We run robot hands in our own sorting centres and repair them in our own workshop. We need a small electric rod actuator, one for each finger, that pushes and pulls a finger linkage.

1. Thrust 200 N, push and pull. Speed 18 mm/s unloaded at 12 V, and at least 3 mm/s at full thrust. The linkage guides the rod's end, so the load is along the rod.
2. Stroke 20 mm between stops; we use the middle 17 mm. The rod may turn by 2° either way at most.
3. Room: 15 x 15 mm in section, and 95 mm long with the rod in, without plugs. Mass at most 45 g.
4. It must hold 200 N with the power off.
5. Running into a hard object at full speed must not damage it.
6. It must know its position at power-up without a homing move, and repeat it within ±0.05 mm. It must also report its thrust, even while only holding.
7. Supply 12 V DC, at most 2.5 A for itself; RS485 bus. Our harness has a 2 x 4 plug of 2 mm pitch. Bus and supply must carry on to a fingertip sensor (0.5 A) through a 1 x 4 plug of 1 mm pitch.
8. Mounting: a flat pad 45 mm long, centred on two M1.6 screws 35.5 mm apart along the rod. The screws lie 2.3 mm to one side of the rod's axis, which is 6.5 mm from the pad. The linkage has an M2.5 stud, 3 mm long, tightened against a 4 mm spanner.
9. Duty: moving at full thrust up to 30% of the time, bolted to an aluminium frame. Indoors, 0 to 50 °C, IP40.
10. We need 2,000 a year. This is a premium product: performance in this space comes before price. Our workshop must be able to change the electronics and the drive separately and keep the body.

---

**Fitting 200 N into 15 mm**

The section decides the layout. A motor beside the screw would make the actuator short, but an 8 mm motor next to a 7.2 mm bore for the nut takes 15.2 mm before there is any wall. Set diagonally, with the rod's axis 6.5 mm from the pad and outer walls of 0.5 mm, the two would still overlap. So everything goes in line, with the screw running inside a hollow rod. The lengths add up as follows: 15 mm to the back of the rod's bush, 20 of stroke, 0.5 of damper, 7.65 for rod head and nut, 0.5 of damper, 15.65 for bearings and gears, 18 of motor, and 6.7 for angle magnet, rear board and sockets. That is 84 mm, in a body 13.5 mm square.

A ball screw would need less torque, but 200 N would drive it backwards, and holding without power would then need a brake. I take a trapezoidal screw, 3.2 mm across with a lead of 0.7. On its pitch diameter of 2.85 the lead angle is atan(0.7 / (π x 2.85)) = 4.5°, below a friction angle of about 6° for greased steel on bronze. The price is an efficiency of about 43%, so the screw needs 200 x 0.7 / (2π x 0.43) = 52 mN m.

The 8 x 18 mm coreless motor gives 1.95 mN m/A. One 6 to 1 planetary stage would ask it for nearly 5 A, and 12 V drives at most 3 A through its 4 ohm winding. Two stages give 36 to 1. At 80% efficiency the motor gives 52 / (36 x 0.8) = 1.8 mN m, about 0.95 A with its own friction, and the winding makes 0.95² x 4 = 3.6 W. For 18 mm/s the screw turns at 1,540 rpm and the motor at 55,500, against 58,000 with no load. That is tight. At full thrust the controller allows 4 mm/s. It limits the current to 1.9 A, which leaves room for a cold or dry screw.

Both stages have a sun of 12 teeth, three planets of 24 and a shared ring of 60, at module 0.1. The ring is broached in one pass. Suns and planets are too fine for our hobs, so I buy them.

**Where the thrust goes**

I could let the rear case's M1.2 screws hold the drive, but a shock of 560 N would put 140 N on each of four, in threads formed in aluminium. Instead the drive is one cartridge. A shoulder in the barrel takes a pull, and an M9.5 x 0.5 clamp ring takes a push. The ring's thread engages over 2.7 mm. Keyways and strip slot interrupt about a quarter of it, which leaves 30 mm² in shear, so 200 N makes 7 MPa. The M1.2 screws hold only the case.

Two thrust ball bearings stand on either side of a web in an aluminium sleeve. Each bears 650 N at rest. I estimate 560 N when the rod hits something hard at full speed, which is still to be tested. A deep groove bearing beside the thread centres the screw.

The bronze nut is threaded over 6.4 mm. Its contact area is about 28.6 mm², so 200 N makes 7 MPa. All of that length is engaged over the controlled travel. The nut screws into the rod's head. An acetal slider, shut in between the two, runs in the bore, and its two keys stop the rod from turning. The keys are 1.7 mm wide in 2 mm keyways and reach 5.3 mm out, so the rod can turn by 1.6° either way.

With the rod out, bush and slider are only 4.4 mm apart, face to face. A side load at the tip would come back about three times as large at the slider, so the linkage really must guide the rod.

**Feeling the grip**

Motor current can't report thrust here: the screw's friction drifts, and a held load draws no current. So the sleeve is also the force sensor. Behind its web the wall is 0.305 mm thick, with a section of 6.1 mm². At 200 N it carries 33 MPa and strains by 460 millionths, which gives two opposite half bridges about 0.6 mV/V. Being opposite, they cancel bending. The controller cuts the thrust at 280 N.

A magnet on the motor's tail faces an angle chip for commutation and fine position. That alone would need a homing move, so a resistive strip lies in a slot below the screw, with its wiper on the slider. The strip stands still, so no wire moves with the rod.

**Body and boards**

The barrel is extruded in 6063. At 2,000 a year that is only 97 m of profile, but a die is worth its price: keyways and T-slot run the whole 48.5 mm, and no mill could reach them from the ends. The bore is reamed, and the seat and threads are cut afterwards. The blind M1.6 holes have 1.95 mm of thread and are 2.5 deep. The pad's 2.3 mm offset helps: on the centre line the rear hole's floor would touch the 8 mm cartridge seat, and here 0.34 mm is left.

Cap, adapter plate, flange, housing and cover are milled, since their shapes differ and the number doesn't pay for casting tools. Retainer, bush, rod, nut, screw, sleeve and clamp ring are turned. The slider is moulded.

Driver board and gauge board stand on either side of the motor, with thermal pads against the housing. Flat flex jumpers join them to the rear board, which carries the sockets. As the boards slide in, spring fingers meet the motor's terminals and a socket meets the strip's pins, so there are no loose leads to solder in the case.

**Building and repairing it**

The cartridge is built on the bench, from the screw outwards: bearings, sleeve, lock nut, gears, ring gear, motor, then nut, rod and strip. It can run there before it goes into the barrel from the rear and the clamp ring is tightened. Adapter, flange and housing are joined first, and four screws, driven through the open housing, then fix them to the barrel. Boards, cover, front cap and rod end follow.

For repair, four cover screws free the boards. To change the drive, the workshop takes off rod end, boards, rear case and clamp ring, and draws the cartridge out; the barrel stays. The motor is bonded into the ring gear, so motor, gears and screw change as one unit. A worn wiper ring means a new cap assembly, because its retainer is pressed in.

**Check against the brief**

1. Thrust: met by calculation at 0.95 A. Full-thrust speed: met, 4 mm/s, which takes 6.3 of the 12 V. Free speed: to be tested; the motor has 4% in hand at 12 V, and a supply 10% low would miss 18 mm/s. If the gears' drag takes those 4%, the motor needs a faster winding.
2. Stroke: met, 20 mm between dampers and 19 under control. Turning: not shown. It is 1.6° as drawn, but 0.07 mm more play makes 2°, and an extruded keyway can vary by more. Its tolerance must be agreed, or the keyway broached.
3. Room: met, 13.5 x 13.5 x 84 mm. Mass: met, 38 g at most.
4. Holding: to be tested. Only 1.5° separates lead angle and friction angle, and vibration could make the rod creep. If it does, the screw needs a smaller lead, with less gear reduction, or a brake.
5. Hard stop: to be tested, with 560 N estimated against 650. A heavier blow would need stronger thrust bearings. The gauges don't feel the rear stop, because that force closes within the sleeve ahead of them. There only the current limit acts, at about 200 x 1.9 / 0.95 = 400 N, so the controller keeps 0.5 mm off both dampers.
6. Position at power-up and thrust while holding: met; the strip reads 22 mm, and the gauges need no motor current. Repeatability: to be tested; the thread has 0.04 mm of play when the load reverses, and after a power-up the strip alone sets the zero. Its maker must show that it stays within the 0.06 mm left.
7. Supply: met, 1.9 A. Bus and plugs: met; the onward socket passes 1 A.
8. Interfaces: met, with 3.5 mm of M2.5 thread for the 3 mm stud, and 4 mm flats. The rear case stands 0.25 mm higher than the mounting face, but it begins behind the pad.
9. Duty, temperature and IP40: to be tested. A thermistor in the winding throttles the drive if it runs too hot, but that would miss the duty. The winding's temperature must first be worked out at 50 °C, for 30% of at least 3.6 W. If it would pass 155 °C, the drive needs a longer motor, for which the room has 11 mm left.
10. Separate repair: met, with the two limits above. Price: not costed.

design.py (build123d, millimetres) builds the pieces and their assembly, and ends with product, the parts list, where each made piece names the folder of its shop programs. Its other words: bodies: what moves as one, the first standing still; joins: how the copies of a body hold; joints: a tree, each at 0 in the pose drawn; flexible: thin and springy; stops: copies that meet at the end of a range; couples: gears, screws, belts and cables; cables: drawn only; order: each copy with the way it comes from, and how far; show: about six seconds of the product at work; stands: false if it is held, hung or bolted down; mounted: what a wall, door or bench holds; planet: wheels on a carrier; yearly: how many are made in a year; spec: the ratings, loads, sizes and flows of such a product; drives: what moves each axis; tools: tool points with their payload. Part 1 of 2:

FILE: design.py
import math

from build123d import *

# Micro electric cylinder: coreless motor, two planetary stages, self-locking lead screw, keyed nut and hollow rod.
# The whole drive is one cartridge, which a threaded ring clamps in the barrel.
# Each piece has X across, Y up and Z along the axis, pointing to the rear. Names in _X are places, from the rod's tip.
ALONG = (90, 90, 0)
BASE = (Align.CENTER, Align.CENTER, Align.MIN)

# Envelope and ratings
LENGTH, WIDTH = 84, 13.5
AXIS = WIDTH / 2
STROKE, THRUST, SPEED = 20, 200, 18
LEAD_IN, FIT, PRESS, BOND = 0.2, 0.04, 0.03, 0.02
EDGE, MILL_R, POINT = 0.1, 0.8, 118  # broken edges, milled inside corners, drill points

# Screws: thread, pitch, head diameter, head height, key
M14 = (1.4, 0.3, 2.6, 1.4, 1.3)
M12 = (1.2, 0.25, 2.3, 1.2, 0.9)
M12_LOW = (1.2, 0.25, 1.8, 0.8, 0.9)
FRONT_PATTERN, REAR_PATTERN = (9.8, 8.8), (10.4, 10.4)
HIDDEN_PATTERN = (10.2, 5.3)  # adapter to barrel
FRONT_SCREW_L, FLANGE_SCREW_L, COVER_SCREW_L, HIDDEN_SCREW_L = 6, 6, 3, 4
SCREW_PLAY, TAP_L, TAP_DRILL_L = 0.1, 3.6, 4.5
PILOT_D, PILOT_L = 1.1, 3.2  # the forming screws need d - 0.45 pitch in aluminium

# Rod end and rod
END_D, END_L, END_BEVEL = 5.4, 5.7, 0.3
END_FLATS, END_FLAT_L, END_BLEND = 4, 4.7, 0.5  # for a 4 mm spanner
END_THREAD, END_PITCH, END_THREAD_L, END_DRILL_L = 2.5, 0.45, 3.5, 4.5  # ISO metric M2.5 for the user's fitting
FINE_PITCH = 0.5  # the fine fastening threads about the axis
STUB_D, STUB_L, STUB_NECK_D, STUB_NECK_L = 4, 5.4, 3.3, 1.3
ROD_D = 5
ROD_BORE, ROD_TAP_L = STUB_D - FINE_PITCH, 6.4
ROD_HEAD_D, ROD_WEB, ROD_SOCKET_L, ROD_RELIEF_D, ROD_RELIEF_L = 6.6, 0.7, 3.2, 5.1, 0.9  # the head screws over the nut

# Front cap, retainer, wiper ring and bush
CAP_X, CAP_L, CAP_W, CAP_H, CAP_CORNER, CAP_CORNER_R = 11, 4.5, 13.3, 12.4, 0.9, 0.8
CAP_STEP, CAP_STEP_L, CAP_BEVEL = 0.1, 2.5, 0.3
CAP_POCKET_R, CAP_POCKET_L, CAP_POCKET_BEVEL = 1.6, 1.4, 0.15
CAP_RECESS_D, CAP_RECESS_L = 8, 0.3
CAP_PILOT_D, CAP_PILOT_L, CAP_PILOT_BORE = 8.6, 0.8, 7.6
RETAINER_D, RETAINER_BORE, RETAINER_OUT, RETAINER_BEVEL = 7, 5.2, 0.9, 0.25
RETAINER_L, RETAINER_LIP, WIPER_CORD, GLAND_D, GLAND_L = 2.3, 0.4, 0.8, 6.3, 1  # the retainer is a cup round the wiper ring
BUSH_L, BUSH_NOSE_D, BUSH_FLANGE_D, BUSH_FLANGE_L = 3.5, 6.2, 7.5, 0.5  # its nose shuts the cup
BUSH_NOSE_L = RETAINER_L - RETAINER_LIP - GLAND_L
BUSH_X = CAP_X - RETAINER_OUT + RETAINER_LIP + GLAND_L
BUSH_BORE = ROD_D + PRESS  # closes by about 0.02 when pressed in

# Barrel
BARREL_X = CAP_X + CAP_L
BARREL_L, BARREL_W, BARREL_H, LAND_W = 48.5, 13.2, 13, 8.6
TOP_GROOVE_W, TOP_GROOVE_DEPTH = 0.4, 0.7
SHOULDER_DROP, BEVEL_IN, BEVEL_DROP, SIDE_DROP = 0.4, 0.6, 1, 1.9
SIDE_GROOVE_Y, SIDE_GROOVE_W, SIDE_GROOVE_DEPTH, SIDE_GROOVE_RAMP = -2.2, 0.4, 0.3, 0.2
MOUNT_D, MOUNT_PITCH, MOUNT_FIRST, MOUNT_SPAN, MOUNT_OFFSET = 1.6, 0.35, 5.7, 35.5, 2.3  # ISO metric M1.6 for the user's screws
MOUNT_THREAD_L, MOUNT_DRILL_L = 1.95, 2.5  # both are blind, and a screw runs out of thread before it meets the floor
SCOOP_D, SCOOP_L = 3, 2.2
BORE_D, SEAT_D, CLAMP_D, CLAMP_TAP_L = 7.2, 8, 9.5, 3.5  # for slider, cartridge and clamp ring
CHANNEL_OUT, KEYWAY_W, KEYWAY_FROM, KEYWAY_MOUTH = 5.5, 2, 4.6, 3.4  # a keyway on each side
CHANNEL_W, TRACK_W, TRACK_H = 3, 4.2, 0.65  # a T-slot below holds the position strip, away from the keys
KEY_W, SLIDER_KEY_W, KEY_OUT = 1.85, 1.7, 5.3  # ring gear ears, and slider keys, which run in the keyways as extruded

# Black rear stack
ADAPTER_X = BARREL_X + BARREL_L
ADAPTER_L, FLANGE_L, HOUSING_L, COVER_L = 1.7, 2.8, 11.5, 1.5
FLANGE_X = ADAPTER_X + ADAPTER_L
HOUSING_X = FLANGE_X + FLANGE_L
COVER_X = HOUSING_X + HOUSING_L
CORNER, CORNER_R, SEAM = 1.7, 0.8, 0.15
REAR_POCKET_R, ADAPTER_POCKET_L = 1.35, 1
COVER_STEP, COVER_BEVEL, NOTCH_L = 0.35, 0.5, 1.3  # the cover steps down from the housing, whose corners are notched for the screw heads
EAR_L, EAR_T, EAR_R, EAR_CORNER = 2, 0.8, 1.9, 1.15  # the cover's ears lie inside the housing, under those heads
BAY_W, BAY_H, BAY_LEAD_IN = 12.1, 8.3, 0.25  # room for the motor between the side boards
LOFT_W = 5.5  # room for the strip below the motor, and for the rear board's parts above it
SADDLE_W, SADDLE_FROM, SADDLE_L = 6, 1, 7.6  # lies over the motor, on thermal paste
FLANGE_WALL, TONGUE_L = 0.8, 0.8

# Sockets: width, height, height of the middle; columns, rows, pitch
POWER_SOCKET, POWER_PINS = (10.6, 6, -0.1), (4, 2, 2)  # 2 mm boxed header
BUS_SOCKET, BUS_PINS = (6, 2.8, 4.5), (4, 1, 1)  # 1 mm wire-to-board header
SOCKET_L, SOCKET_R, WINDOW_PLAY, WINDOW_R = LENGTH - COVER_X, 0.5, 0.15, 0.8

# Nut, slider and dampers
FRONT_DAMPER, REAR_DAMPER, DAMPER_T = (6.6, 5.1), (7, 5.4), 0.5
ROD_HEAD_X = BUSH_X + BUSH_L + STROKE + DAMPER_T
NUT_X = ROD_HEAD_X + ROD_WEB
SLIDER_X = NUT_X + ROD_SOCKET_L
ROD_L = SLIDER_X - END_L
SLIDER_L, SLIDER_PLAY, BOSS_OUT = 3, 0.12, 4.4
NUT_THREAD_D, NUT_NECK_D, NUT_NECK_L, NUT_HEX = 5, 4.3, 0.8, 5.1
NUT_FLANGE_D, NUT_FLANGE_L, NUT_RECESS_D, NUT_RECESS_L = 7, 0.75, 3.8, 0.55
NUT_L = ROD_SOCKET_L + SLIDER_L + NUT_FLANGE_L

# Bearings and force sleeve
JOURNAL_D, BEARING_D, RADIAL_L, THRUST_L = 2.5, 6, 1.8, 3
SHIM_D, SHIM_T, WEB_T, WEB_BORE = 3.6, 0.2, 0.8, 2.8
LOCK_PITCH, LOCK_FLATS, LOCK_L, LOCK_GAP = 0.45, 5, 1.25, 0.3
SLEEVE_X = NUT_X + NUT_L + DAMPER_T
RADIAL_X, RADIAL_SEAT_D = SLEEVE_X, BEARING_D + BOND  # the outer ring is bonded in flush, so the rear damper meets one broad face and spares the balls
THRUST_X = RADIAL_X + RADIAL_L + SHIM_T
WEB_X = THRUST_X + THRUST_L
LOCK_X = WEB_X + WEB_T + THRUST_L
SLEEVE_D, GAUGE_WALL_D, GAUGE_ZONE_L, RIM_L = 7, 6.65, 1.9, 0.7
SPIGOT_D, SPIGOT_L = 6.8, 0.7  # pressed into the ring gear, which keys it
RIM_X = WEB_X + WEB_T + GAUGE_ZONE_L
GAUGE_T, GAUGE_L, GAUGE_WRAP, RIBBON_T = 0.1, 1.5, 140, 0.1
GAUGE_X = RIM_X - (GAUGE_ZONE_L + GAUGE_L) / 2

# Lead screw, trapezoidal thread 3.2 x 0.7
SCREW_D, SCREW_ROOT, LEAD, FLANK, THREAD_PLAY, BACKLASH = 3.2, 2.3, 0.7, 30, 0.2, 0.04
PITCH_D = SCREW_D - LEAD / 2
SCREW_X, SCREW_NOSE_L, RELIEF_D, RELIEF_L, COLLAR_L = 14.5, 1.5, 2.2, 1.05, 0.5
DRIVE_D, DRIVE_SQUARE, DRIVE_L = 1.9, 1.5, 0.9
LOCK_THREAD_L = 2.2
JOURNAL_PLAY, UNDERCUT_D, UNDERCUT_L = 0.015, 2.3, 0.5  # the journal is ground to slide in its bearings, and the wheel runs out in the undercut

# Planetary reducer, 6 to 1 twice; suns and planets are finer than the shop's hobs and come from a gear maker
MODULE, SUN_TEETH, PLANET_TEETH, PLANETS, SHIFT, TOOTH_PLAY = 0.1, 12, 24, 3, 0.3, 0.01
RING_TEETH = SUN_TEETH + 2 * PLANET_TEETH
STAGE = 1 + RING_TEETH / SUN_TEETH
ORBIT = MODULE * (SUN_TEETH + PLANET_TEETH) / 2
PLANET_L, CARRIER_D, CARRIER_T, END_FLOAT = 1.4, 5.4, 1, 0.05
PIN_D, PIN_PLAY, PIN_L = 0.8, 0.03, CARRIER_T + PLANET_L
KNURL_D, KNURL_L = 0.86, 0.8  # the pin's knurled end bites into a drilled hole; the knurl is drawn plain
HUB_D, HUB_L, SUN_COLLAR_D, SUN_COLLAR_L = 2, 0.9, 2.4, 0.1  # the second sun stops on its collar, with its hub sunk in the carrier
STAGE_L = CARRIER_T + PLANET_L + 2 * END_FLOAT
OUTPUT_X = LOCK_X + LOCK_L + LOCK_GAP
MIDDLE_X = OUTPUT_X + STAGE_L + SUN_COLLAR_L
WASHER_X, WASHER_D, WASHER_BORE, WASHER_T = MIDDLE_X + STAGE_L, 7.9, 2, 0.2
RING_X, RING_BORE, RING_EAR_L = RIM_X + RIM_L, MODULE * (RING_TEETH - 2), 1.8
RING_COLLAR_D, RING_COLLAR_L, RING_SOCKET_L, RING_CLEAR = 8.9, 2.8, 2.2, 0.3  # the motor is bonded into the collar
CLAMP_X = WASHER_X + RING_SOCKET_L
RING_L = CLAMP_X - RING_X
SEAT_END_X = CLAMP_X - RING_COLLAR_L - RING_CLEAR
CLAMP_L, CLAMP_THREAD_L, CLAMP_SLOT_W, CLAMP_SLOT_L, CLAMP_SLOTS = 5.1, 3.2, 1.5, 0.7, 4

# Motor and its angle magnet
MOTOR_D, MOTOR_L, SHAFT_D, END_BELL, TERMINAL_Y = 8, 18, 0.8, 2, 3.4  # its five terminals lie on a flat of the end bell
MOTOR_X = WASHER_X + WASHER_T
MAGNET_D, MAGNET_L, MAGNET_GAP = 3, 0.6, 0.1

# Boards
BOARD_T, BOARD_GAP, BOARD_PLAY, BOARD_BEVEL, ROUTER_R = 0.6, 0.1, 0.25, 0.4, 0.5
REAR_BOARD_X, REAR_BOARD_W = COVER_X - BOARD_T, 11.8
SIDE_BOARD_X = FLANGE_X + FLANGE_WALL + BOARD_GAP
SIDE_BOARD_L, SIDE_BOARD_W, SIDE_TAB_W, TENON_W = REAR_BOARD_X - SIDE_BOARD_X, 7.5, 6.2, 3
SIDE_TAB_L = EAR_L - BOARD_T + BOARD_GAP
SIDE_BOARD_Y = BAY_W / 2 - BOARD_PLAY
PAD_L, PAD_W, PAD_T = 10, 5, 0.3  # soft, and squeezed into the boards' play
FINGERS, FINGER_PITCH, FINGER_W, FINGER_AT, FINGER_L = 5, 0.8, 0.5, 8.7, 2.4  # the motor's contact, from the driver board's front edge
LINK_PITCH, LINK_T, LINK_LEG, LINK_R = 0.5, 0.1, 1.2, 0.4  # flat flex jumpers join the side boards to the rear board
DRIVER_LINK, GAUGE_LINK = (11, 0), (5, -1.5)  # ways, and height of the middle

# Position strip, its wiper and its plug
STRIP_X, STRIP_W, STRIP_T, STRIP_TAIL_W, STRIP_TAIL_L = 19.5, 3.9, 0.4, 4.8, 4  # its track runs 1 past the wiper at each end of the stroke
CONTACT_T, CONTACT_W, CONTACT_PRELOAD, CONTACT_CREST, CONTACT_LEG = 0.05, 1.8, 0.3, 2.7, 0.4
PLUG_PINS, PLUG_PITCH, PLUG_PIN, PLUG_REACH = 5, 1, 0.3, 1.8
SENSOR_SOCKET_W, SENSOR_SOCKET_H, SENSOR_SOCKET_L = 5, 1.4, 2.1
STRIP_L = REAR_BOARD_X - SENSOR_SOCKET_L - BOARD_GAP - STRIP_X
STRIP_TOP = STRIP_T - CHANNEL_OUT
PLUG_Y = STRIP_TOP + PLUG_PIN / 2


def corners(pattern):
    return [(sx * pattern[0] / 2, sy * pattern[1] / 2) for sx, sy in ((1, 1), (-1, 1), (-1, -1), (1, -1))]


def polar(radius, degrees):
    return radius * math.cos(math.radians(degrees)), radius * math.sin(math.radians(degrees))


def point_length(d):
    return d / 2 / math.tan(math.radians(POINT / 2))


def half_section(*points):
    """The half section of a turned piece, as (diameter, z)."""
    with BuildSketch(Plane.XZ) as s:
        Polygon(*[(d / 2, z) for d, z in points], align=None)
    return s.sketch


def tapped_hole(d, pitch, thread_l, drill_l, sink=0, flat=False):
    """A blind tapped hole that runs from z = 0 toward +Z."""
    core = d - pitch
    rim = [(d + 2 * sink, 0), (d, sink)] if sink else [(d, 0)]
    with BuildPart() as p:
        revolve(half_section((0, 0), *rim, (d, thread_l), (core, thread_l), (core, drill_l), (0, drill_l + (0 if flat else point_length(core)))), Axis.Z)
    return p.part


def pilot_hole():
    with BuildPart() as p:
        revolve(half_section((0, 0), (PILOT_D, 0), (PILOT_D, PILOT_L), (0, PILOT_L + point_length(PILOT_D))), Axis.Z)
    return p.part


def mouth(outline, bevel):
    """What a chamfer mill takes from the rim of a pocket that opens at z = 0 and runs toward +Z."""
    with BuildPart() as p:
        extrude(outline, amount=bevel, both=True)
        chamfer(p.edges().group_by(Axis.Z)[-1], bevel)
    return p.part


def bevelled_outline(w, h, corner, radius):
    with BuildSketch() as s:
        Rectangle(w, h)
        chamfer(s.vertices(), corner)
        fillet(s.vertices(), radius)
    return s.sketch


def cap_outline(step=0):
    return bevelled_outline(CAP_W - 2 * step, CAP_H - 2 * step, CAP_CORNER, CAP_CORNER_R)


def rear_outline():
    return bevelled_outline(WIDTH, WIDTH, CORNER, CORNER_R)


def corner_pockets(pattern, radius):
    """Four pockets about the corner screws, open to the outside."""
    reach = 8
    with BuildSketch() as s:
        with Locations(*corners([span + reach - 2 * radius for span in pattern])):
            RectangleRounded(reach, reach, radius)
    return s.sketch


def barrel_outline():
    """Corners of the extruded section: raised lands, grooved shoulders and a groove low on each side."""
    x, y, land = BARREL_W / 2, BARREL_H / 2, LAND_W / 2
    corner = [(x, y - SIDE_DROP), (x - BEVEL_IN, y - BEVEL_DROP), (land + TOP_GROOVE_W, y - SHOULDER_DROP),
              (land + TOP_GROOVE_W, y - TOP_GROOVE_DEPTH), (land, y - TOP_GROOVE_DEPTH), (land, y)]
    low = SIDE_GROOVE_Y - SIDE_GROOVE_W
    groove = [(x, low - SIDE_GROOVE_RAMP), (x - SIDE_GROOVE_DEPTH, low), (x - SIDE_GROOVE_DEPTH, SIDE_GROOVE_Y), (x, SIDE_GROOVE_Y)]
    half = [(u, -v) for u, v in corner[::-1]] + groove + corner
    return half + [(-u, v) for u, v in half[::-1]]  # far side and underside


def barrel_void(bore):
    """The bore, two keyways with flared mouths, and the strip's T-slot."""
    lip = math.sqrt(BORE_D ** 2 - KEYWAY_MOUTH ** 2) / 2
    flank = [(0, KEYWAY_MOUTH / 2), (lip, KEYWAY_MOUTH / 2), (KEYWAY_FROM, KEYWAY_W / 2), (CHANNEL_OUT, KEYWAY_W / 2)]
    with BuildSketch() as s:
        Polygon(*[(u, -v) for u, v in flank], *flank[::-1], align=None)
        mirror(about=Plane.YZ)
        Circle(bore / 2)
        with Locations((0, -CHANNEL_OUT)):
            Rectangle(CHANNEL_W, CHANNEL_OUT, align=(Align.CENTER, Align.MIN))
            Rectangle(TRACK_W, TRACK_H, align=(Align.CENTER, Align.MIN))
    return s.sketch


def keyed_round(d, key_w, boss_out):
    """A round with a key on each side and a boss below."""
    with BuildSketch() as s:
        Circle(d / 2)
        Rectangle(2 * KEY_OUT, key_w)
        Rectangle(KEY_W, boss_out, align=(Align.CENTER, Align.MAX))
        fillet([v for v in s.vertices() if v.X and v.Y and math.hypot(v.X, v.Y) < d / 2 + FIT], MILL_R)
    return s.sketch


def hexagon(flats):
    with BuildSketch() as s:
        RegularPolygon(flats / 2, 6, major_radius=False)
    return s.sketch


def gear_outline(teeth, shift, play, tip_d=None, root_d=None):
    """Involute teeth of 20 degrees, one of them on +X; play thins each tooth."""
    pitch_r, angle = MODULE * teeth / 2, math.radians(20)
    base_r = pitch_r * math.cos(angle)
    tip_r = tip_d / 2 if tip_d else pitch_r + MODULE * (1 + shift)
    root_r = root_d / 2 if root_d else pitch_r - MODULE * (1.25 - shift)
    thickness = MODULE * (math.pi / 2 + 2 * shift * math.tan(angle)) - play

    def half_angle(r):
        roll = math.acos(min(base_r / r, 1))
        return math.degrees(thickness / 2 / pitch_r + math.tan(angle) - angle - math.tan(roll) + roll)

    flank, step = (root_r, (root_r + tip_r) / 2, tip_r), 360 / teeth
    with BuildSketch() as s:
        with BuildLine():
            for k in range(teeth):
                rise = [polar(r, k * step - half_angle(r)) for r in flank]
                fall = [polar(r, k * step + half_angle(r)) for r in flank[::-1]]
                ThreePointArc(*rise)
                ThreePointArc(rise[-1], polar(tip_r, k * step), fall[0])
                ThreePointArc(*fall)
                ThreePointArc(fall[-1], polar(root_r, (k + 0.5) * step), polar(root_r, (k + 1) * step - half_angle(root_r)))
        make_face()
    return s.sketch


def ring_teeth():
    """The room inside the ring gear; a tooth of the ring stands on +X."""
    room = gear_outline(RING_TEETH, -SHIFT, -TOOTH_PLAY, MODULE * (RING_TEETH + 2.5 - 2 * SHIFT), RING_BORE)
    return room.rotate(Axis.Z, 180 / RING_TEETH)


def groove_width(width, depth):
    """The width of a thread's groove so much of diameter deeper than the pitch diameter."""
    return width - depth * math.tan(math.radians(FLANK / 2))


def thread_turn(floor_d, top_d, width):
    """One right-hand turn of a trapezoidal groove, with its middle at z = 0 on +X."""
    floor, top = groove_width(width, abs(floor_d - PITCH_D)) / 2, groove_width(width, -abs(top_d - PITCH_D)) / 2
    with BuildPart() as p:
        with BuildLine() as path:
            Helix(LEAD, LEAD, PITCH_D / 2)
        sweep(half_section((floor_d, -floor), (top_d, -top), (top_d, top), (floor_d, floor)), path.line, is_frenet=True)
    return p.part


# Outer pieces

def make_barrel():
    pilot, seat, seat_end, tapped = CAP_PILOT_L + EDGE, RIM_X - BARREL_X, SEAT_END_X - BARREL_X, BARREL_L - CLAMP_TAP_L
    core = CLAMP_D - FINE_PITCH
    with BuildPart() as p:
        with BuildSketch():
            Polygon(*barrel_outline(), align=None)
            add(barrel_void(BORE_D), mode=Mode.SUBTRACT)
        extrude(amount=BARREL_L)
        revolve(half_section((0, 0), (CAP_PILOT_D + 2 * SEAM, 0), (CAP_PILOT_D, SEAM), (CAP_PILOT_D, pilot), (0, pilot)), Axis.Z, mode=Mode.SUBTRACT)
        revolve(half_section((0, seat), (SEAT_D, seat), (SEAT_D, seat_end - LEAD_IN), (SEAT_D + 2 * LEAD_IN, seat_end), (core, seat_end), (core, tapped),
                             (CLAMP_D, tapped), (CLAMP_D, BARREL_L), (0, BARREL_L)), Axis.Z, mode=Mode.SUBTRACT)
        with Locations(*corners(FRONT_PATTERN)):
            add(tapped_hole(*M14[:2], TAP_L, TAP_DRILL_L), mode=Mode.SUBTRACT)
        with Locations(*[Location((x, y, BARREL_L), (180, 0, 0)) for x, y in corners(HIDDEN_PATTERN)]):
            add(pilot_hole(), mode=Mode.SUBTRACT)
        with Locations(*[(x, y, BARREL_L - SCOOP_L + SCOOP_D / 2) for x, y in corners(REAR_PATTERN)]):  # room for the flange screws' heads
            Sphere(SCOOP_D / 2, mode=Mode.SUBTRACT)
            Cylinder(SCOOP_D / 2, SCOOP_L, align=BASE, mode=Mode.SUBTRACT)
        land = Plane.XZ.offset(-BARREL_H / 2)
        with Locations(*[land * Pos(MOUNT_OFFSET, MOUNT_FIRST + k * MOUNT_SPAN) for k in (0, 1)]):
            add(tapped_hole(MOUNT_D, MOUNT_PITCH, MOUNT_THREAD_L, MOUNT_DRILL_L, EDGE, flat=True), mode=Mode.SUBTRACT)
    return p.part


def make_front_cap():
    flange, end = BUSH_X + BUSH_L - BUSH_FLANGE_L - CAP_X, CAP_L + CAP_PILOT_L
    with BuildPart() as p:
        extrude(cap_outline(CAP_STEP), amount=CAP_STEP_L)
        chamfer(p.faces().sort_by(Axis.Z)[0].edges(), CAP_BEVEL)
        extrude(Pos(Z=CAP_STEP_L) * cap_outline(), amount=CAP_L - CAP_STEP_L)
        extrude(corner_pockets(FRONT_PATTERN, CAP_POCKET_R), amount=CAP_POCKET_L, mode=Mode.SUBTRACT)
        add(mouth(corner_pockets(FRONT_PATTERN, CAP_POCKET_R + CAP_POCKET_BEVEL), CAP_POCKET_BEVEL), mode=Mode.SUBTRACT)
        with Locations((0, 0, CAP_L)):
            Cylinder((CAP_PILOT_D - FIT) / 2, CAP_PILOT_L, align=BASE)
        chamfer(p.faces().sort_by(Axis.Z)[-1].edges(), SEAM)
        revolve(half_section((0, 0), (CAP_RECESS_D, 0), (CAP_RECESS_D, CAP_RECESS_L), (RETAINER_D + 2 * SEAM, CAP_RECESS_L),
                             (RETAINER_D, CAP_RECESS_L + SEAM), (RETAINER_D, flange), (CAP_PILOT_BORE, flange), (CAP_PILOT_BORE, end), (0, end)), Axis.Z, mode=Mode.SUBTRACT)
        with Locations(*corners(FRONT_PATTERN)):
            Hole((M14[0] + SCREW_PLAY) / 2)
    return p.part


def make_retainer():
    """It is pressed into the cap until it meets the bush."""
    d = RETAINER_D + PRESS
    with BuildPart() as p:
        revolve(half_section((RETAINER_BORE + 2 * EDGE, 0), (d - 2 * RETAINER_BEVEL, 0), (d, RETAINER_BEVEL), (d, RETAINER_L - EDGE), (d - 2 * EDGE, RETAINER_L),
                             (GLAND_D + EDGE, RETAINER_L), (GLAND_D, RETAINER_L - LEAD_IN), (GLAND_D, RETAINER_LIP), (RETAINER_BORE, RETAINER_LIP),
                             (RETAINER_BORE, EDGE)), Axis.Z)
    return p.part


def make_rod_end():
    tip, flat = END_L + STUB_L, END_FLATS / 2
    with BuildPart() as p:
        revolve(half_section((0, 0), (END_D - 2 * END_BEVEL, 0), (END_D, END_BEVEL), (END_D, END_L - SEAM), (END_D - 2 * SEAM, END_L),
                             (STUB_NECK_D, END_L), (STUB_NECK_D, END_L + STUB_NECK_L), (STUB_D, END_L + STUB_NECK_L),
                             (STUB_D, tip - FINE_PITCH * 0.7), (STUB_NECK_D, tip), (0, tip)), Axis.Z)
        add(tapped_hole(END_THREAD, END_PITCH, END_THREAD_L, END_DRILL_L, EDGE / 2), mode=Mode.SUBTRACT)
        with BuildSketch(Plane.XZ) as flats:  # bevelled in front, and running out in a blend
            Polygon((flat - EDGE, 0), (END_D, 0), (END_D, END_FLAT_L), (flat, END_FLAT_L), (flat, EDGE), align=None)
            fillet(flats.vertices().group_by(Axis.Y)[-1].sort_by(Axis.X)[0], END_BLEND)
            mirror(about=Plane.YZ)
        extrude(amount=END_D, both=True, mode=Mode.SUBTRACT)
    return p.part


def make_rod():
    d, head, floor = ROD_D - FIT, ROD_HEAD_X - END_L, ROD_L - ROD_SOCKET_L
    with BuildPart() as p:
        revolve(half_section((STUB_D, 0), (d - 2 * EDGE, 0), (d, EDGE), (d, head), (ROD_HEAD_D, head), (ROD_HEAD_D, ROD_L - EDGE), (ROD_HEAD_D - 2 * EDGE, ROD_L),
                             (NUT_THREAD_D, ROD_L), (NUT_THREAD_D, floor + ROD_RELIEF_L), (ROD_RELIEF_D, floor + ROD_RELIEF_L), (ROD_RELIEF_D, floor),
                             (ROD_BORE, floor), (ROD_BORE, ROD_TAP_L), (STUB_D, ROD_TAP_L)), Axis.Z)
    return p.part


def bay(more=0):
    with BuildSketch() as s:
        RectangleRounded(BAY_W + 2 * more, BAY_H + 2 * more, MILL_R + more)
    return s.sketch


def loft_room(play=0):
    with BuildSketch() as s:
        RectangleRounded(LOFT_W - play, BAY_W - play, MILL_R)
    return s.sketch


def strip_way():
    """The lower half of the loft."""
    with BuildSketch() as s:
        RectangleRounded(LOFT_W, BAY_W / 2, MILL_R, align=(Align.CENTER, Align.MAX))
    return s.sketch


def make_adapter_plate():
    with BuildPart() as p:
        extrude(rear_outline(), amount=ADAPTER_L)
        chamfer(p.faces().sort_by(Axis.Z)[0].edges(), SEAM)
        extrude(corner_pockets(REAR_PATTERN, REAR_POCKET_R), amount=ADAPTER_POCKET_L, mode=Mode.SUBTRACT)
        Hole(CLAMP_D / 2)
        with Locations(*corners(REAR_PATTERN), *corners(HIDDEN_PATTERN)):
            Hole((M12[0] + SCREW_PLAY) / 2)
        extrude(strip_way(), amount=ADAPTER_L, mode=Mode.SUBTRACT)
    return p.part


def head_slots():
    """Ways for the adapter screws, open to the bore."""
    with BuildSketch() as s:
        for x, y in corners(HIDDEN_PATTERN):
            SlotCenterPoint((0.75 * x, 0.75 * y), (x, y), M12_LOW[2] + 2 * SCREW_PLAY)
    return s.sketch


def make_motor_flange():
    """Its front wall centres it on the clamp ring; a tongue behind locates the housing."""
    with BuildPart() as p:
        extrude(rear_outline(), amount=FLANGE_L)
        chamfer(p.faces().sort_by(Axis.Z)[0].edges(), EDGE)
        chamfer(p.faces().sort_by(Axis.Z)[-1].edges(), SEAM)
        extrude(Pos(Z=FLANGE_L) * loft_room(play=2 * FIT), amount=TONGUE_L)
        chamfer(p.faces().sort_by(Axis.Z)[-1].edges(), LEAD_IN)
        extrude(Pos(Z=FLANGE_WALL) * bay(), amount=FLANGE_L, mode=Mode.SUBTRACT)
        Cylinder(CLAMP_D / 2, FLANGE_WALL + EDGE, align=BASE, mode=Mode.SUBTRACT)
        extrude(strip_way(), amount=FLANGE_L + TONGUE_L, mode=Mode.SUBTRACT)
        extrude(head_slots(), amount=FLANGE_L, mode=Mode.SUBTRACT)
        with Locations(*corners(REAR_PATTERN)):
            Hole((M12[0] + SCREW_PLAY) / 2)
    return p.part


def board_ledge():
    with BuildSketch() as s:
        RectangleRounded(REAR_PATTERN[0], BAY_W, MILL_R)
    return s.sketch


def side_room(side):
    with BuildSketch() as s:
        with Locations((side * (BAY_W + SADDLE_W) / 4, 0)):
            RectangleRounded((BAY_W - SADDLE_W) / 2, BAY_H, MILL_R)
    return s.sketch


def lower_bay():
    with BuildSketch() as s:
        RectangleRounded(BAY_W, BAY_H / 2, MILL_R, align=(Align.CENTER, Align.MAX))
    return s.sketch


def ear_rooms(play=0):
    """A room along each side of the housing's mouth, for two of the cover's ears."""
    inner, outer = REAR_PATTERN[0] / 2 - EAR_R - play, BAY_W / 2 - FIT + play
    with BuildSketch() as s:
        Polygon((inner, -outer), (outer - EAR_CORNER, -outer), (outer, EAR_CORNER - outer), (outer, outer - EAR_CORNER), (outer - EAR_CORNER, outer),
                (inner, outer), align=None)
        fillet(s.vertices(), MILL_R)
        mirror(about=Plane.YZ)
    return s.sketch


def make_rear_housing():
    """What its rooms leave standing above the motor is the saddle."""
    ears, saddle_end = HOUSING_L - EAR_L, SADDLE_FROM + SADDLE_L
    with BuildPart() as p:
        extrude(rear_outline(), amount=HOUSING_L)
        chamfer(p.faces().sort_by(Axis.Z)[0].edges(), SEAM)
        chamfer(p.faces().sort_by(Axis.Z)[-1].edges(), EDGE)
        Hole(BAY_H / 2)
        for room in (side_room(1), side_room(-1), lower_bay(), strip_way()):
            extrude(room, amount=HOUSING_L, mode=Mode.SUBTRACT)
        for room in (bay(), loft_room()):
            extrude(room, amount=SADDLE_FROM, mode=Mode.SUBTRACT)
            extrude(Pos(Z=saddle_end) * room, amount=HOUSING_L, mode=Mode.SUBTRACT)
        with Locations(Location((0, 0, HOUSING_L), (180, 0, 0))):
            add(mouth(bay(BAY_LEAD_IN), BAY_LEAD_IN), mode=Mode.SUBTRACT)
        extrude(Pos(Z=HOUSING_L - NOTCH_L) * corner_pockets(REAR_PATTERN, REAR_POCKET_R), amount=NOTCH_L, mode=Mode.SUBTRACT)
        extrude(Pos(Z=ears) * ear_rooms(FIT), amount=EAR_L, dir=(0, 0, 1), mode=Mode.SUBTRACT)
        with Locations(*[(x, y, ears) for x, y in corners(REAR_PATTERN)]):
            Cylinder((M12[0] + SCREW_PLAY) / 2, EAR_L, align=BASE, mode=Mode.SUBTRACT)
        extrude(Pos(Z=HOUSING_L - BOARD_T) * board_ledge(), amount=BOARD_T, mode=Mode.SUBTRACT)
        with Locations(*corners(REAR_PATTERN), *[Location((x, y, ears), (180, 0, 0)) for x, y in corners(REAR_PATTERN)]):
            add(pilot_hole(), mode=Mode.SUBTRACT)
    return p.part


def socket_room(size):
    w, h, y = size
    with BuildSketch() as s:
        with Locations((0, y)):
            RectangleRounded(w + 2 * WINDOW_PLAY, h + 2 * WINDOW_PLAY, WINDOW_R)
    return s.sketch


def bus_window():
    """The small socket's room, run on into the large one's."""
    w, h, y = BUS_SOCKET
    return socket_room((w, h + 2 * WINDOW_R, y - WINDOW_R))


def cover_outline():
    with BuildSketch() as s:
        Rectangle(WIDTH - 2 * COVER_STEP, WIDTH - 2 * COVER_STEP)
    return s.sketch


def cover_ears():
    with BuildSketch() as s:
        add(ear_rooms())
        add(corner_pockets(REAR_PATTERN, EAR_R), mode=Mode.INTERSECT)
    return s.sketch


def make_rear_cover():
    """Its ears centre it in the housing, and stand just above the notches' floors, so that the screw heads bear on them."""
    with BuildPart() as p:
        extrude(cover_outline(), amount=COVER_L)
        chamfer(p.faces().sort_by(Axis.Z)[-1].edges().filter_by(Axis.Y), COVER_BEVEL)
        extrude(cover_ears(), amount=EAR_L, dir=(0, 0, -1))
        extrude(Pos(Z=EAR_T - EAR_L) * corner_pockets(REAR_PATTERN, REAR_POCKET_R), amount=EAR_L + COVER_L, mode=Mode.SUBTRACT)
        extrude(socket_room(POWER_SOCKET), amount=COVER_L, mode=Mode.SUBTRACT)
        extrude(bus_window(), amount=COVER_L, mode=Mode.SUBTRACT)
        with Locations(*corners(REAR_PATTERN)):
            Hole((M12[0] + SCREW_PLAY) / 2)
    return p.part


# Rod guide and screw drive

def make_rod_bush():
    d, flange = RETAINER_D + PRESS, BUSH_L - BUSH_FLANGE_L
    with BuildPart() as p:
        revolve(half_section((BUSH_BORE, 0), (BUSH_NOSE_D, 0), (BUSH_NOSE_D, BUSH_NOSE_L), (d - 2 * EDGE, BUSH_NOSE_L), (d, BUSH_NOSE_L + EDGE), (d, flange),
                             (BUSH_FLANGE_D, flange), (BUSH_FLANGE_D, BUSH_L), (BUSH_BORE + 2 * SEAM, BUSH_L), (BUSH_BORE, BUSH_L - SEAM)), Axis.Z)
    return p.part


NUT_GROOVE_AT = (SCREW_X + LEAD / 2 - NUT_X) % LEAD  # the nut's groove lies over the screw's tooth
NUT_BORE, NUT_ROOT, NUT_GROOVE_W = SCREW_ROOT + THREAD_PLAY, SCREW_D + THREAD_PLAY, LEAD / 2 + BACKLASH
NUT_HEX_D = 5.9  # over the hexagon's corners


def make_drive_nut():
    """Threaded from end to end; its nose bottoms in the rod's head, and the recess clears the screw's collar with the damper squeezed flat."""
    # The shop has no trapezoidal tap, so a micro boring bar cuts the thread
    d, hex_from, flange, floor = NUT_THREAD_D - FIT, ROD_SOCKET_L + NUT_NECK_L, NUT_L - NUT_FLANGE_L, NUT_L - NUT_RECESS_L
    turn = thread_turn(NUT_ROOT, NUT_BORE - EDGE, NUT_GROOVE_W)
    with BuildPart() as p:
        revolve(half_section((NUT_BORE, 0), (NUT_NECK_D, 0), (NUT_NECK_D, NUT_NECK_L - (d - NUT_NECK_D) / 2), (d, NUT_NECK_L), (d, ROD_SOCKET_L),
                             (NUT_NECK_D, ROD_SOCKET_L), (NUT_NECK_D, hex_from), (d, hex_from), (NUT_HEX_D, hex_from + (NUT_HEX_D - d) / 2),
                             (NUT_HEX_D, flange), (NUT_FLANGE_D, flange), (NUT_FLANGE_D, NUT_L - EDGE), (NUT_FLANGE_D - 2 * EDGE, NUT_L),
                             (NUT_RECESS_D, NUT_L), (NUT_RECESS_D, floor), (NUT_BORE, floor)), Axis.Z)
        with BuildSketch():
            Circle(NUT_FLANGE_D)
            add(hexagon(NUT_HEX + PRESS), mode=Mode.SUBTRACT)
        extrude(amount=flange, mode=Mode.SUBTRACT)
        for k in range(-2, math.ceil(floor / LEAD)):
            add(Pos(Z=NUT_GROOVE_AT + k * LEAD) * turn, mode=Mode.SUBTRACT)
    return p.part


def slider_outline():
    return keyed_round(BORE_D - SLIDER_PLAY, SLIDER_KEY_W, BOSS_OUT)


def make_slider():
    """A moulded ring, pressed on the nut's hexagon and shut in by the rod's head. It runs in the bore with less play than the thread has, so it takes the side loads."""
    with BuildPart() as p:
        extrude(slider_outline(), amount=SLIDER_L)
        chamfer(p.faces().sort_by(Axis.Z)[0].edges(), SEAM)
        extrude(hexagon(NUT_HEX), amount=SLIDER_L, mode=Mode.SUBTRACT)
    return p.part


def ring(outer_d, bore, length):
    with BuildPart() as p:
        with BuildSketch():
            Circle(outer_d / 2)
            Circle(bore / 2, mode=Mode.SUBTRACT)
        extrude(amount=length)
    return p.part


def make_front_damper():
    return ring(*FRONT_DAMPER, DAMPER_T)


def make_rear_damper():
    return ring(*REAR_DAMPER, DAMPER_T)


SCREW_L = OUTPUT_X + DRIVE_L - SCREW_X
COLLAR_END = RADIAL_X - SCREW_X
SCREW_THREAD_END = COLLAR_END - COLLAR_L - RELIEF_L
JOURNAL_END = SCREW_L - DRIVE_L - LOCK_THREAD_L
CENTRE_D = 1  # centre hole for the tailstock
CENTRE_L = CENTRE_D * math.cos(math.radians(30))


def make_lead_screw():
    """Under a pull the journal slides in the radial bearing, so the rear thrust bearing takes the whole load."""
    journal = JOURNAL_D - JOURNAL_PLAY
    collar, undercut, drive, bevel = COLLAR_END - COLLAR_L, COLLAR_END + UNDERCUT_L, SCREW_L - DRIVE_L, (journal - DRIVE_D) / 2
    turn = thread_turn(SCREW_ROOT, SCREW_D + EDGE, LEAD / 2)
    with BuildPart() as p:
        revolve(half_section((0, CENTRE_L), (CENTRE_D, 0), (RELIEF_D - 2 * LEAD_IN, 0), (RELIEF_D, LEAD_IN),
                             (RELIEF_D, SCREW_NOSE_L - (SCREW_D - RELIEF_D) / 2), (SCREW_D, SCREW_NOSE_L),
                             (SCREW_D, SCREW_THREAD_END), (RELIEF_D, SCREW_THREAD_END), (RELIEF_D, collar), (SHIM_D, collar), (SHIM_D, COLLAR_END),
                             (UNDERCUT_D, COLLAR_END), (UNDERCUT_D, undercut), (journal, undercut), (journal, drive - bevel),
                             (DRIVE_D, drive), (DRIVE_D, SCREW_L), (0, SCREW_L)), Axis.Z)
        for k in range(math.ceil(SCREW_THREAD_END / LEAD)):
            add(Pos(Z=k * LEAD) * turn, mode=Mode.SUBTRACT)
        with BuildSketch(Plane.XY.offset(drive)):
            Circle(JOURNAL_D)
            Rectangle(DRIVE_SQUARE - FIT, DRIVE_SQUARE - FIT, mode=Mode.SUBTRACT)
        extrude(amount=DRIVE_L, mode=Mode.SUBTRACT)
    return p.part


SLEEVE_L = RING_X + SPIGOT_L - SLEEVE_X


def make_force_sleeve():
    """All thrust passes from the web through the thin gauged wall to the rim."""
    web, rim, d, spigot, pocket = WEB_X - SLEEVE_X, RIM_X - SLEEVE_X, SEAT_D - FIT, SPIGOT_D + PRESS, BEARING_D + FIT
    with BuildPart() as p:
        revolve(half_section((RADIAL_SEAT_D + 2 * EDGE, 0), (SLEEVE_D - 2 * EDGE, 0), (SLEEVE_D, EDGE), (SLEEVE_D, web + WEB_T),
                             (GAUGE_WALL_D, web + WEB_T), (GAUGE_WALL_D, rim), (d, rim), (d, rim + RIM_L), (spigot, rim + RIM_L), (spigot, SLEEVE_L - EDGE),
                             (spigot - 2 * EDGE, SLEEVE_L), (pocket, SLEEVE_L), (pocket, web + WEB_T), (WEB_BORE, web + WEB_T), (WEB_BORE, web),
                             (RADIAL_SEAT_D, web), (RADIAL_SEAT_D, EDGE)), Axis.Z)
    return p.part


def make_clamp_ring():
    """Screwed into the barrel with a face key, it presses ring gear and sleeve against the shoulder and takes the whole thrust."""
    d, bore = CLAMP_D - FIT, MOTOR_D + FIT
    with BuildPart() as p:
        revolve(half_section((bore + 2 * EDGE, 0), (d - 2 * LEAD_IN, 0), (d, LEAD_IN), (d, CLAMP_L - LEAD_IN), (d - 2 * LEAD_IN, CLAMP_L), (bore, CLAMP_L),
                             (bore, EDGE)), Axis.Z)
        with Locations((0, 0, CLAMP_L - CLAMP_SLOT_L)), PolarLocations(d / 2, CLAMP_SLOTS):
            Box(d / 2, CLAMP_SLOT_W, CLAMP_SLOT_L, align=BASE, mode=Mode.SUBTRACT)
    return p.part


# Reducer

TEETH_FROM, TEETH_TO = OUTPUT_X - EDGE - RING_X, WASHER_X - RING_X


def ring_ears():
    return keyed_round(SEAT_D - FIT, KEY_W, CHANNEL_OUT - BOARD_GAP)


def make_ring_gear():
    """The gearbox's case: sleeve in front, motor behind. Two ears take the reaction torque in the keyways, and the third carries the position strip."""
    d, collar, socket, cone = SEAT_D - FIT, RING_L - RING_COLLAR_L, MOTOR_D + BOND, (SPIGOT_D - RING_BORE) / 2
    with BuildPart() as p:
        extrude(ring_ears(), amount=RING_EAR_L)
        chamfer(p.faces().sort_by(Axis.Z)[0].edges(), EDGE)
        revolve(half_section((0, RING_EAR_L), (d, RING_EAR_L), (d, collar), (RING_COLLAR_D, collar), (RING_COLLAR_D, RING_L), (0, RING_L)), Axis.Z)
        revolve(half_section((0, 0), (SPIGOT_D + 2 * EDGE, 0), (SPIGOT_D, EDGE), (SPIGOT_D, TEETH_FROM), (RING_BORE, TEETH_FROM + cone), (0, TEETH_FROM + cone)),
                Axis.Z, mode=Mode.SUBTRACT)  # the cone leads the planets in
        revolve(half_section((0, TEETH_TO), (socket, TEETH_TO), (socket, RING_L - EDGE), (socket + 2 * EDGE, RING_L), (0, RING_L)), Axis.Z, mode=Mode.SUBTRACT)
        extrude(ring_teeth(), amount=RING_L, mode=Mode.SUBTRACT)
    return p.part


def carrier(centre_hole):
    with BuildPart() as p:
        Cylinder(CARRIER_D / 2, CARRIER_T, align=BASE)
        chamfer(p.faces().sort_by(Axis.Z)[0].edges(), EDGE)
        with PolarLocations(ORBIT, PLANETS):
            Hole(PIN_D / 2)
        extrude(centre_hole, amount=CARRIER_T, mode=Mode.SUBTRACT)
    return p.part


def make_output_carrier():
    with BuildSketch() as square:
        Rectangle(DRIVE_SQUARE, DRIVE_SQUARE)
    return carrier(square.sketch)


def make_middle_carrier():
    with BuildSketch() as seat:
        Circle(HUB_D / 2)
    return carrier(seat.sketch)


def make_planet_pin():
    with BuildPart() as p:
        revolve(half_section((0, 0), (KNURL_D - 2 * EDGE, 0), (KNURL_D, EDGE), (KNURL_D, KNURL_L - EDGE), (PIN_D, KNURL_L), (PIN_D, PIN_L - EDGE),
                             (PIN_D - 2 * EDGE, PIN_L), (0, PIN_L)), Axis.Z)
    return p.part


def gear(teeth, shift, length):
    """Its teeth are bevelled at both ends, so that they find the mesh."""
    tip = MODULE * (teeth + 2 + 2 * shift) + 2 * TOOTH_PLAY
    with BuildPart() as p:
        extrude(gear_outline(teeth, shift, TOOTH_PLAY), amount=length)
        revolve(half_section((0, 0), (tip - 3 * MODULE, 0), (tip, 1.5 * MODULE), (tip, length - 1.5 * MODULE), (tip - 3 * MODULE, length), (0, length)),
                Axis.Z, mode=Mode.INTERSECT)
    return p.part


def make_sun():
    hub, end = HUB_D + PRESS, PLANET_L + SUN_COLLAR_L + HUB_L
    with BuildPart() as p:
        add(gear(SUN_TEETH, SHIFT, PLANET_L))
        revolve(half_section((0, PLANET_L), (SUN_COLLAR_D, PLANET_L), (SUN_COLLAR_D, end - HUB_L), (hub, end - HUB_L), (hub, end - EDGE), (hub - 2 * EDGE, end), (0, end)), Axis.Z)
    return p.part


def make_planet():
    with BuildPart() as p:
        add(gear(PLANET_TEETH, -SHIFT, PLANET_L))
        Hole((PIN_D + PIN_PLAY) / 2)
    return p.part


# Boards, bare

def side_board_outline():
    """X runs from the bevelled front edge to the tenon, which stands in a notch of the rear board."""
    tab = SIDE_BOARD_L - SIDE_TAB_L
    half = [(0, SIDE_BOARD_W / 2 - BOARD_BEVEL), (BOARD_BEVEL, SIDE_BOARD_W / 2), (tab - BOARD_BEVEL, SIDE_BOARD_W / 2), (tab, SIDE_TAB_W / 2),
            (SIDE_BOARD_L, SIDE_TAB_W / 2), (SIDE_BOARD_L, TENON_W / 2), (SIDE_BOARD_L + BOARD_T - BOARD_GAP, TENON_W / 2)]
    with BuildSketch() as s:
        Polygon(*[(x, -y) for x, y in half], *half[::-1], align=None)
    return s.sketch


def rear_board_outline():
    with BuildSketch() as s:
        Rectangle(REAR_BOARD_W, REAR_BOARD_W)
        add(corner_pockets(REAR_PATTERN, EAR_R + BOARD_GAP), mode=Mode.SUBTRACT)
        with PolarLocations(SIDE_BOARD_Y - BOARD_T, 2):
            RectangleRounded(TENON_W, TENON_W + 2 * ROUTER_R, ROUTER_R, align=(Align.MIN, Align.CENTER), mode=Mode.SUBTRACT)
    return s.sketch


def bare_board(outline):
    with BuildPart() as p:
        extrude(outline, amount=BOARD_T, dir=(0, 0, 1))
    return p.part


def make_driver_board():
    return bare_board(side_board_outline())


def make_gauge_board():
    return bare_board(side_board_outline())


def make_rear_board():
    return bare_board(rear_board_outline())


# Bought parts

def socket_screw(size, length):
    d, pitch, head_d, head_h, key = size
    with BuildPart() as p:
        Cylinder(head_d / 2, head_h, align=BASE)
        fillet(p.faces().sort_by(Axis.Z)[-1].edges(), head_d / 15)
        with Locations((0, 0, -length)):
            Cylinder(d / 2, length, align=BASE)
        chamfer(p.faces().sort_by(Axis.Z)[0].edges(), pitch / 2)
        with BuildSketch(Plane.XY.offset(head_h)):
            RegularPolygon(key / 2, 6, major_radius=False)
        extrude(amount=-0.6 * head_h, mode=Mode.SUBTRACT)
    return p.part


def make_front_screw():
    return socket_screw(M14, FRONT_SCREW_L)


def make_flange_screw():
    return socket_screw(M12, FLANGE_SCREW_L)


def make_cover_screw():
    return socket_screw(M12, COVER_SCREW_L)


def make_adapter_screw():
    return socket_screw(M12_LOW, HIDDEN_SCREW_L)


def make_lock_nut():
    with BuildPart() as p:
        with BuildSketch():
            RegularPolygon(LOCK_FLATS / 2, 6, major_radius=False)
            Circle(JOURNAL_D / 2, mode=Mode.SUBTRACT)
        extrude(amount=LOCK_L)
        across, bevel = LOCK_FLATS / math.cos(math.radians(30)), LOCK_L / 4
        revolve(half_section((0, 0), (LOCK_FLATS, 0), (across, bevel), (across, LOCK_L - bevel), (LOCK_FLATS, LOCK_L), (0, LOCK_L)), Axis.Z, mode=Mode.INTERSECT)
    return p.part


def make_rod_wiper():
    with BuildPart() as p:
        Torus((ROD_D + WIPER_CORD) / 2, WIPER_CORD / 2)
    return p.part


def make_radial_inner():
    return ring(SHIM_D + 0.1, JOURNAL_D, RADIAL_L)


def make_radial_outer():
    return ring(BEARING_D, SHIM_D + 0.2, RADIAL_L)


def make_shim():
    return ring(SHIM_D, JOURNAL_D, SHIM_T)


BALL_D, BALL_CIRCLE, BALLS, RACE_T = 1.2, 4.2, 9, 1


def make_thrust_shaft_race():
    """Shaft washer with cage and balls."""
    with BuildPart() as p:
        add(ring(BEARING_D - 0.2, JOURNAL_D, RACE_T))
        add(Pos(Z=THRUST_L / 2 - 0.2) * ring(BEARING_D - 0.2, JOURNAL_D + 0.2, 0.4))
        with Locations((0, 0, THRUST_L / 2)), PolarLocations(BALL_CIRCLE / 2, BALLS):
            Sphere(BALL_D / 2)
    return p.part


def make_thrust_housing_race():
    with BuildPart() as p:
        add(Pos(Z=THRUST_L - RACE_T) * ring(BEARING_D, JOURNAL_D + 0.2, RACE_T))
        with Locations((0, 0, THRUST_L / 2)):
            Torus(BALL_CIRCLE / 2, BALL_D / 2 + 0.005, mode=Mode.SUBTRACT)
    return p.part


def make_planet_washer():
    return ring(WASHER_D, WASHER_BORE, WASHER_T)


ROTOR_D, AIR_GAP = 4, 0.15

def make_motor_stator():
    bore, room = SHAFT_D + FIT, ROTOR_D + 2 * AIR_GAP
    with BuildPart() as p:
        revolve(half_section((bore, 0), (MOTOR_D - 2 * LEAD_IN, 0), (MOTOR_D, LEAD_IN), (MOTOR_D, MOTOR_L - LEAD_IN), (MOTOR_D - 2 * LEAD_IN, MOTOR_L), (bore, MOTOR_L),
                             (bore, MOTOR_L - END_BELL), (room, MOTOR_L - END_BELL), (room, END_BELL), (bore, END_BELL)), Axis.Z)
        with Locations((TERMINAL_Y, 0, MOTOR_L - END_BELL)):
            Box(MOTOR_D, MOTOR_D, END_BELL, align=(Align.MIN, Align.CENTER, Align.MIN), mode=Mode.SUBTRACT)
    return p.part


def make_motor_rotor():
    """Shaft and magnet, with the first sun on its front end."""
    pinion = WASHER_X - PLANET_L - MOTOR_X
    with BuildPart() as p:
        add(Pos(Z=pinion) * gear(SUN_TEETH, SHIFT, PLANET_L))
        with Locations((0, 0, pinion)):
            Cylinder(SHAFT_D / 2, MOTOR_L + MAGNET_GAP + MAGNET_L - pinion, align=BASE)
        with Locations((0, 0, END_BELL + FIT)):
            Cylinder(ROTOR_D / 2, MOTOR_L - 2 * (END_BELL + FIT), align=BASE)
    return p.part


def make_angle_magnet():
    return ring(MAGNET_D, SHAFT_D + BOND, MAGNET_L)


def make_strain_gauge():
    d = GAUGE_WALL_D + 2 * GAUGE_T
    with BuildPart() as p:
        section = half_section((GAUGE_WALL_D, 0), (d, 0), (d, GAUGE_L), (GAUGE_WALL_D, GAUGE_L))
        revolve(section.rotate(Axis.Z, -GAUGE_WRAP / 2), Axis.Z, GAUGE_WRAP)
    return p.part


def make_position_strip():
    """The track lies in front; behind it the strip carries the gauges' leads as well, to the pins on its tail. Its window is pressed on the ring gear's lower ear."""
    with BuildPart() as p:
        with BuildSketch() as s:
            Rectangle(STRIP_L, STRIP_W, align=(Align.MIN, Align.CENTER))
            chamfer(s.vertices().group_by(Axis.X)[0], BOARD_BEVEL)
            with Locations((STRIP_L, 0)):
                Rectangle(STRIP_TAIL_L, STRIP_TAIL_W, align=(Align.MAX, Align.CENTER))
            with Locations((RING_X + RING_EAR_L / 2 - STRIP_X, 0)):
                Rectangle(RING_EAR_L - PRESS, KEY_W - PRESS, mode=Mode.SUBTRACT)
        extrude(amount=STRIP_T)
        with Locations((STRIP_L, 0, STRIP_T)), GridLocations(0, PLUG_PITCH, 1, PLUG_PINS):
            Box(2 * PLUG_REACH, PLUG_PIN, PLUG_PIN, align=BASE)
        chamfer(p.edges().group_by(Axis.X)[-1], EDGE)
    return p.part


def make_sensor_socket():
    """Its funnels catch the strip's pins as the boards slide in."""
    funnel = PLUG_PIN
    with BuildPart() as p:
        Box(SENSOR_SOCKET_W, SENSOR_SOCKET_H, SENSOR_SOCKET_L, align=BASE)
        for size, depth, taper in ((PLUG_PIN, PLUG_REACH + BOARD_GAP, 0), (PLUG_PIN + 2 * funnel, funnel, 45)):
            with BuildSketch(Plane.XY.offset(SENSOR_SOCKET_L)):
                with GridLocations(PLUG_PITCH, 0, PLUG_PINS, 1):
                    Rectangle(size, size)
            extrude(amount=-depth, taper=taper, mode=Mode.SUBTRACT)
    return p.part


def make_wiper_contact():
    """A clip over the slider's boss, with a sprung tongue that bridges the strip's two tracks."""
    t, tip, leg = CONTACT_T, CONTACT_PRELOAD - STRIP_TOP, BOSS_OUT - CONTACT_LEG
    with BuildPart() as p:
        with BuildSketch(Plane.XZ):
            Polygon((leg, 0), (leg, -t), (BOSS_OUT + t, -t), (tip, CONTACT_CREST), (tip - 2 * t, SLIDER_L), (tip - 3 * t, SLIDER_L),
                    (tip - t, CONTACT_CREST), (BOSS_OUT + t, 3 * t), (BOSS_OUT + t, SLIDER_L + t), (leg, SLIDER_L + t), (leg, SLIDER_L),
                    (BOSS_OUT, SLIDER_L), (BOSS_OUT, 0), align=None)
        extrude(amount=CONTACT_W / 2, both=True)
    return p.part


def make_motor_contact():
    """Its fingers ride up on the motor's terminals as the boards slide in; they are folded under in their block"""
    t, block, crest, tip = CONTACT_T, 0.8, 1.6, SIDE_BOARD_Y - BOARD_T - TERMINAL_Y + CONTACT_PRELOAD
    with BuildPart() as p:
        Box(FINGER_L, (FINGERS - 1) * FINGER_PITCH + FINGER_W + EDGE, block, align=(Align.MIN, Align.CENTER, Align.MIN))
        for k in range(FINGERS):
            with BuildSketch(Plane.XZ.offset((k - (FINGERS - 1) / 2) * FINGER_PITCH)):
                Polygon((0, block), (2 * t, block), (crest, tip - t), (FINGER_L, tip - 2 * CONTACT_PRELOAD - t), (FINGER_L, tip - 2 * CONTACT_PRELOAD), (crest, tip), align=None)
            extrude(amount=FINGER_W / 2, both=True)
    return p.part


def flex_link(ways):
    """Soldered to both boards and folded into their corner, which lies along Z."""
    with BuildPart() as p:
        with BuildSketch() as s:
            Polygon((0, 0), (LINK_LEG, 0), (LINK_LEG, LINK_T), (LINK_T, LINK_T), (LINK_T, LINK_LEG), (0, LINK_LEG), align=None)
            for at, radius in ((0, LINK_R), (LINK_T, LINK_R - LINK_T)):
                fillet(s.vertices().sort_by_distance((at, at, 0))[0], radius)
        extrude(amount=(ways + 1) * LINK_PITCH / 2, both=True)
    return p.part


def make_driver_link():
    return flex_link(DRIVER_LINK[0])


def make_gauge_link():
    return flex_link(GAUGE_LINK[0])


def make_thermal_pad():
    with BuildPart() as p:
        Box(PAD_L, PAD_W, PAD_T, align=(Align.MIN, Align.CENTER, Align.MAX))
    return p.part


def socket(size, pins):
    """A keyed shroud with its pins; the mouth faces the rear."""
    (w, h, _), (columns, rows, pitch), wall, floor = size, pins, 0.6, 1
    with BuildPart() as p:
        with BuildSketch():
            RectangleRounded(w, h, SOCKET_R)
        extrude(amount=SOCKET_L)
        fillet(p.faces().sort_by(Axis.Z)[-1].edges(), LEAD_IN)
        with BuildSketch(Plane.XY.offset(floor)):
            Rectangle(w - 2 * wall, h - 2 * wall)
            with Locations((0, wall - h / 2)):
                Rectangle(pitch, wall, mode=Mode.SUBTRACT)
            with GridLocations(pitch, pitch, columns, rows):
                Rectangle(pitch / 4, pitch / 4, mode=Mode.SUBTRACT)
        extrude(amount=SOCKET_L, mode=Mode.SUBTRACT)
        with Locations((0, 0, SOCKET_L - wall)):
            Box(columns * pitch, (rows - 0.5) * pitch, wall, align=BASE, mode=Mode.SUBTRACT)
    return p.part


def make_power_socket():
    return socket(POWER_SOCKET, POWER_PINS)


def make_bus_socket():
    return socket(BUS_SOCKET, BUS_PINS)


FORWARD = (90, -90, 0)  # Z toward the rod's tip
FAR_SIDE, NEAR_SIDE = (90, 0, 0), (-90, 0, 0)  # boards, with their parts toward the axis
FACING_MOTOR = (90, -90, 0)
HALF_ROUND, DOWNWARD = (90, 90, 180), (90, 90, -90)
ORBITS = [polar(ORBIT, k * 360 / PLANETS) for k in range(PLANETS)]
PLANET_TURN = (90, 90, 180 / PLANET_TEETH)
PIN_PLACES = [(x, y, AXIS + z) for x in (OUTPUT_X, MIDDLE_X) for y, z in ORBITS]
PLANET_PLACES = [(x + CARRIER_T + END_FLOAT, y, z) for x, y, z in PIN_PLACES]

if __name__ == "__main__":
    front_screw, flange_screw, cover_screw, adapter_screw = make_front_screw(), make_flange_screw(), make_cover_screw(), make_adapter_screw()
    planet, pin, pad, gauge = make_planet(), make_planet_pin(), make_thermal_pad(), make_strain_gauge()
    shaft_race, housing_race = make_thrust_shaft_race(), make_thrust_housing_race()
    assembly = Compound(children=[
        Location((BARREL_X, 0, AXIS), ALONG) * make_barrel(),  # Barrel-1
        Location((CAP_X, 0, AXIS), ALONG) * make_front_cap(),  # Front cap-1
        Location((CAP_X - RETAINER_OUT, 0, AXIS), ALONG) * make_retainer(),  # Retainer-1
        Location((BUSH_X - GLAND_L / 2, 0, AXIS), ALONG) * make_rod_wiper(),  # Rod wiper-1
        Location((BUSH_X, 0, AXIS), ALONG) * make_rod_bush(),  # Rod bush-1
        *[Location((CAP_X + CAP_POCKET_L, y, AXIS + z), FORWARD) * front_screw for y, z in corners(FRONT_PATTERN)],  # Front screw
        Location((0, 0, AXIS), ALONG) * make_rod_end(),  # Rod end-1
        Location((END_L, 0, AXIS), ALONG) * make_rod(),  # Rod-1
        Location((NUT_X, 0, AXIS), ALONG) * make_drive_nut(),  # Drive nut-1
        Location((ROD_HEAD_X - DAMPER_T, 0, AXIS), ALONG) * make_front_damper(),  # Front damper-1
        Location((NUT_X + NUT_L, 0, AXIS), ALONG) * make_rear_damper(),  # Rear damper-1
        Location((SLIDER_X, 0, AXIS), ALONG) * make_slider(),  # Slider-1
        Location((SLIDER_X, 0, AXIS), DOWNWARD) * make_wiper_contact(),  # Wiper contact-1
        Location((STRIP_X, 0, AXIS - CHANNEL_OUT)) * make_position_strip(),  # Position strip-1
        Location((SCREW_X, 0, AXIS), ALONG) * make_lead_screw(),  # Lead screw-1
        Location((SLEEVE_X, 0, AXIS), ALONG) * make_force_sleeve(),  # Force sleeve-1
        *[Location((GAUGE_X, 0, AXIS), turn) * gauge for turn in (ALONG, HALF_ROUND)],  # Strain gauge
        Location((RADIAL_X, 0, AXIS), ALONG) * make_radial_inner(),  # Radial inner ring-1
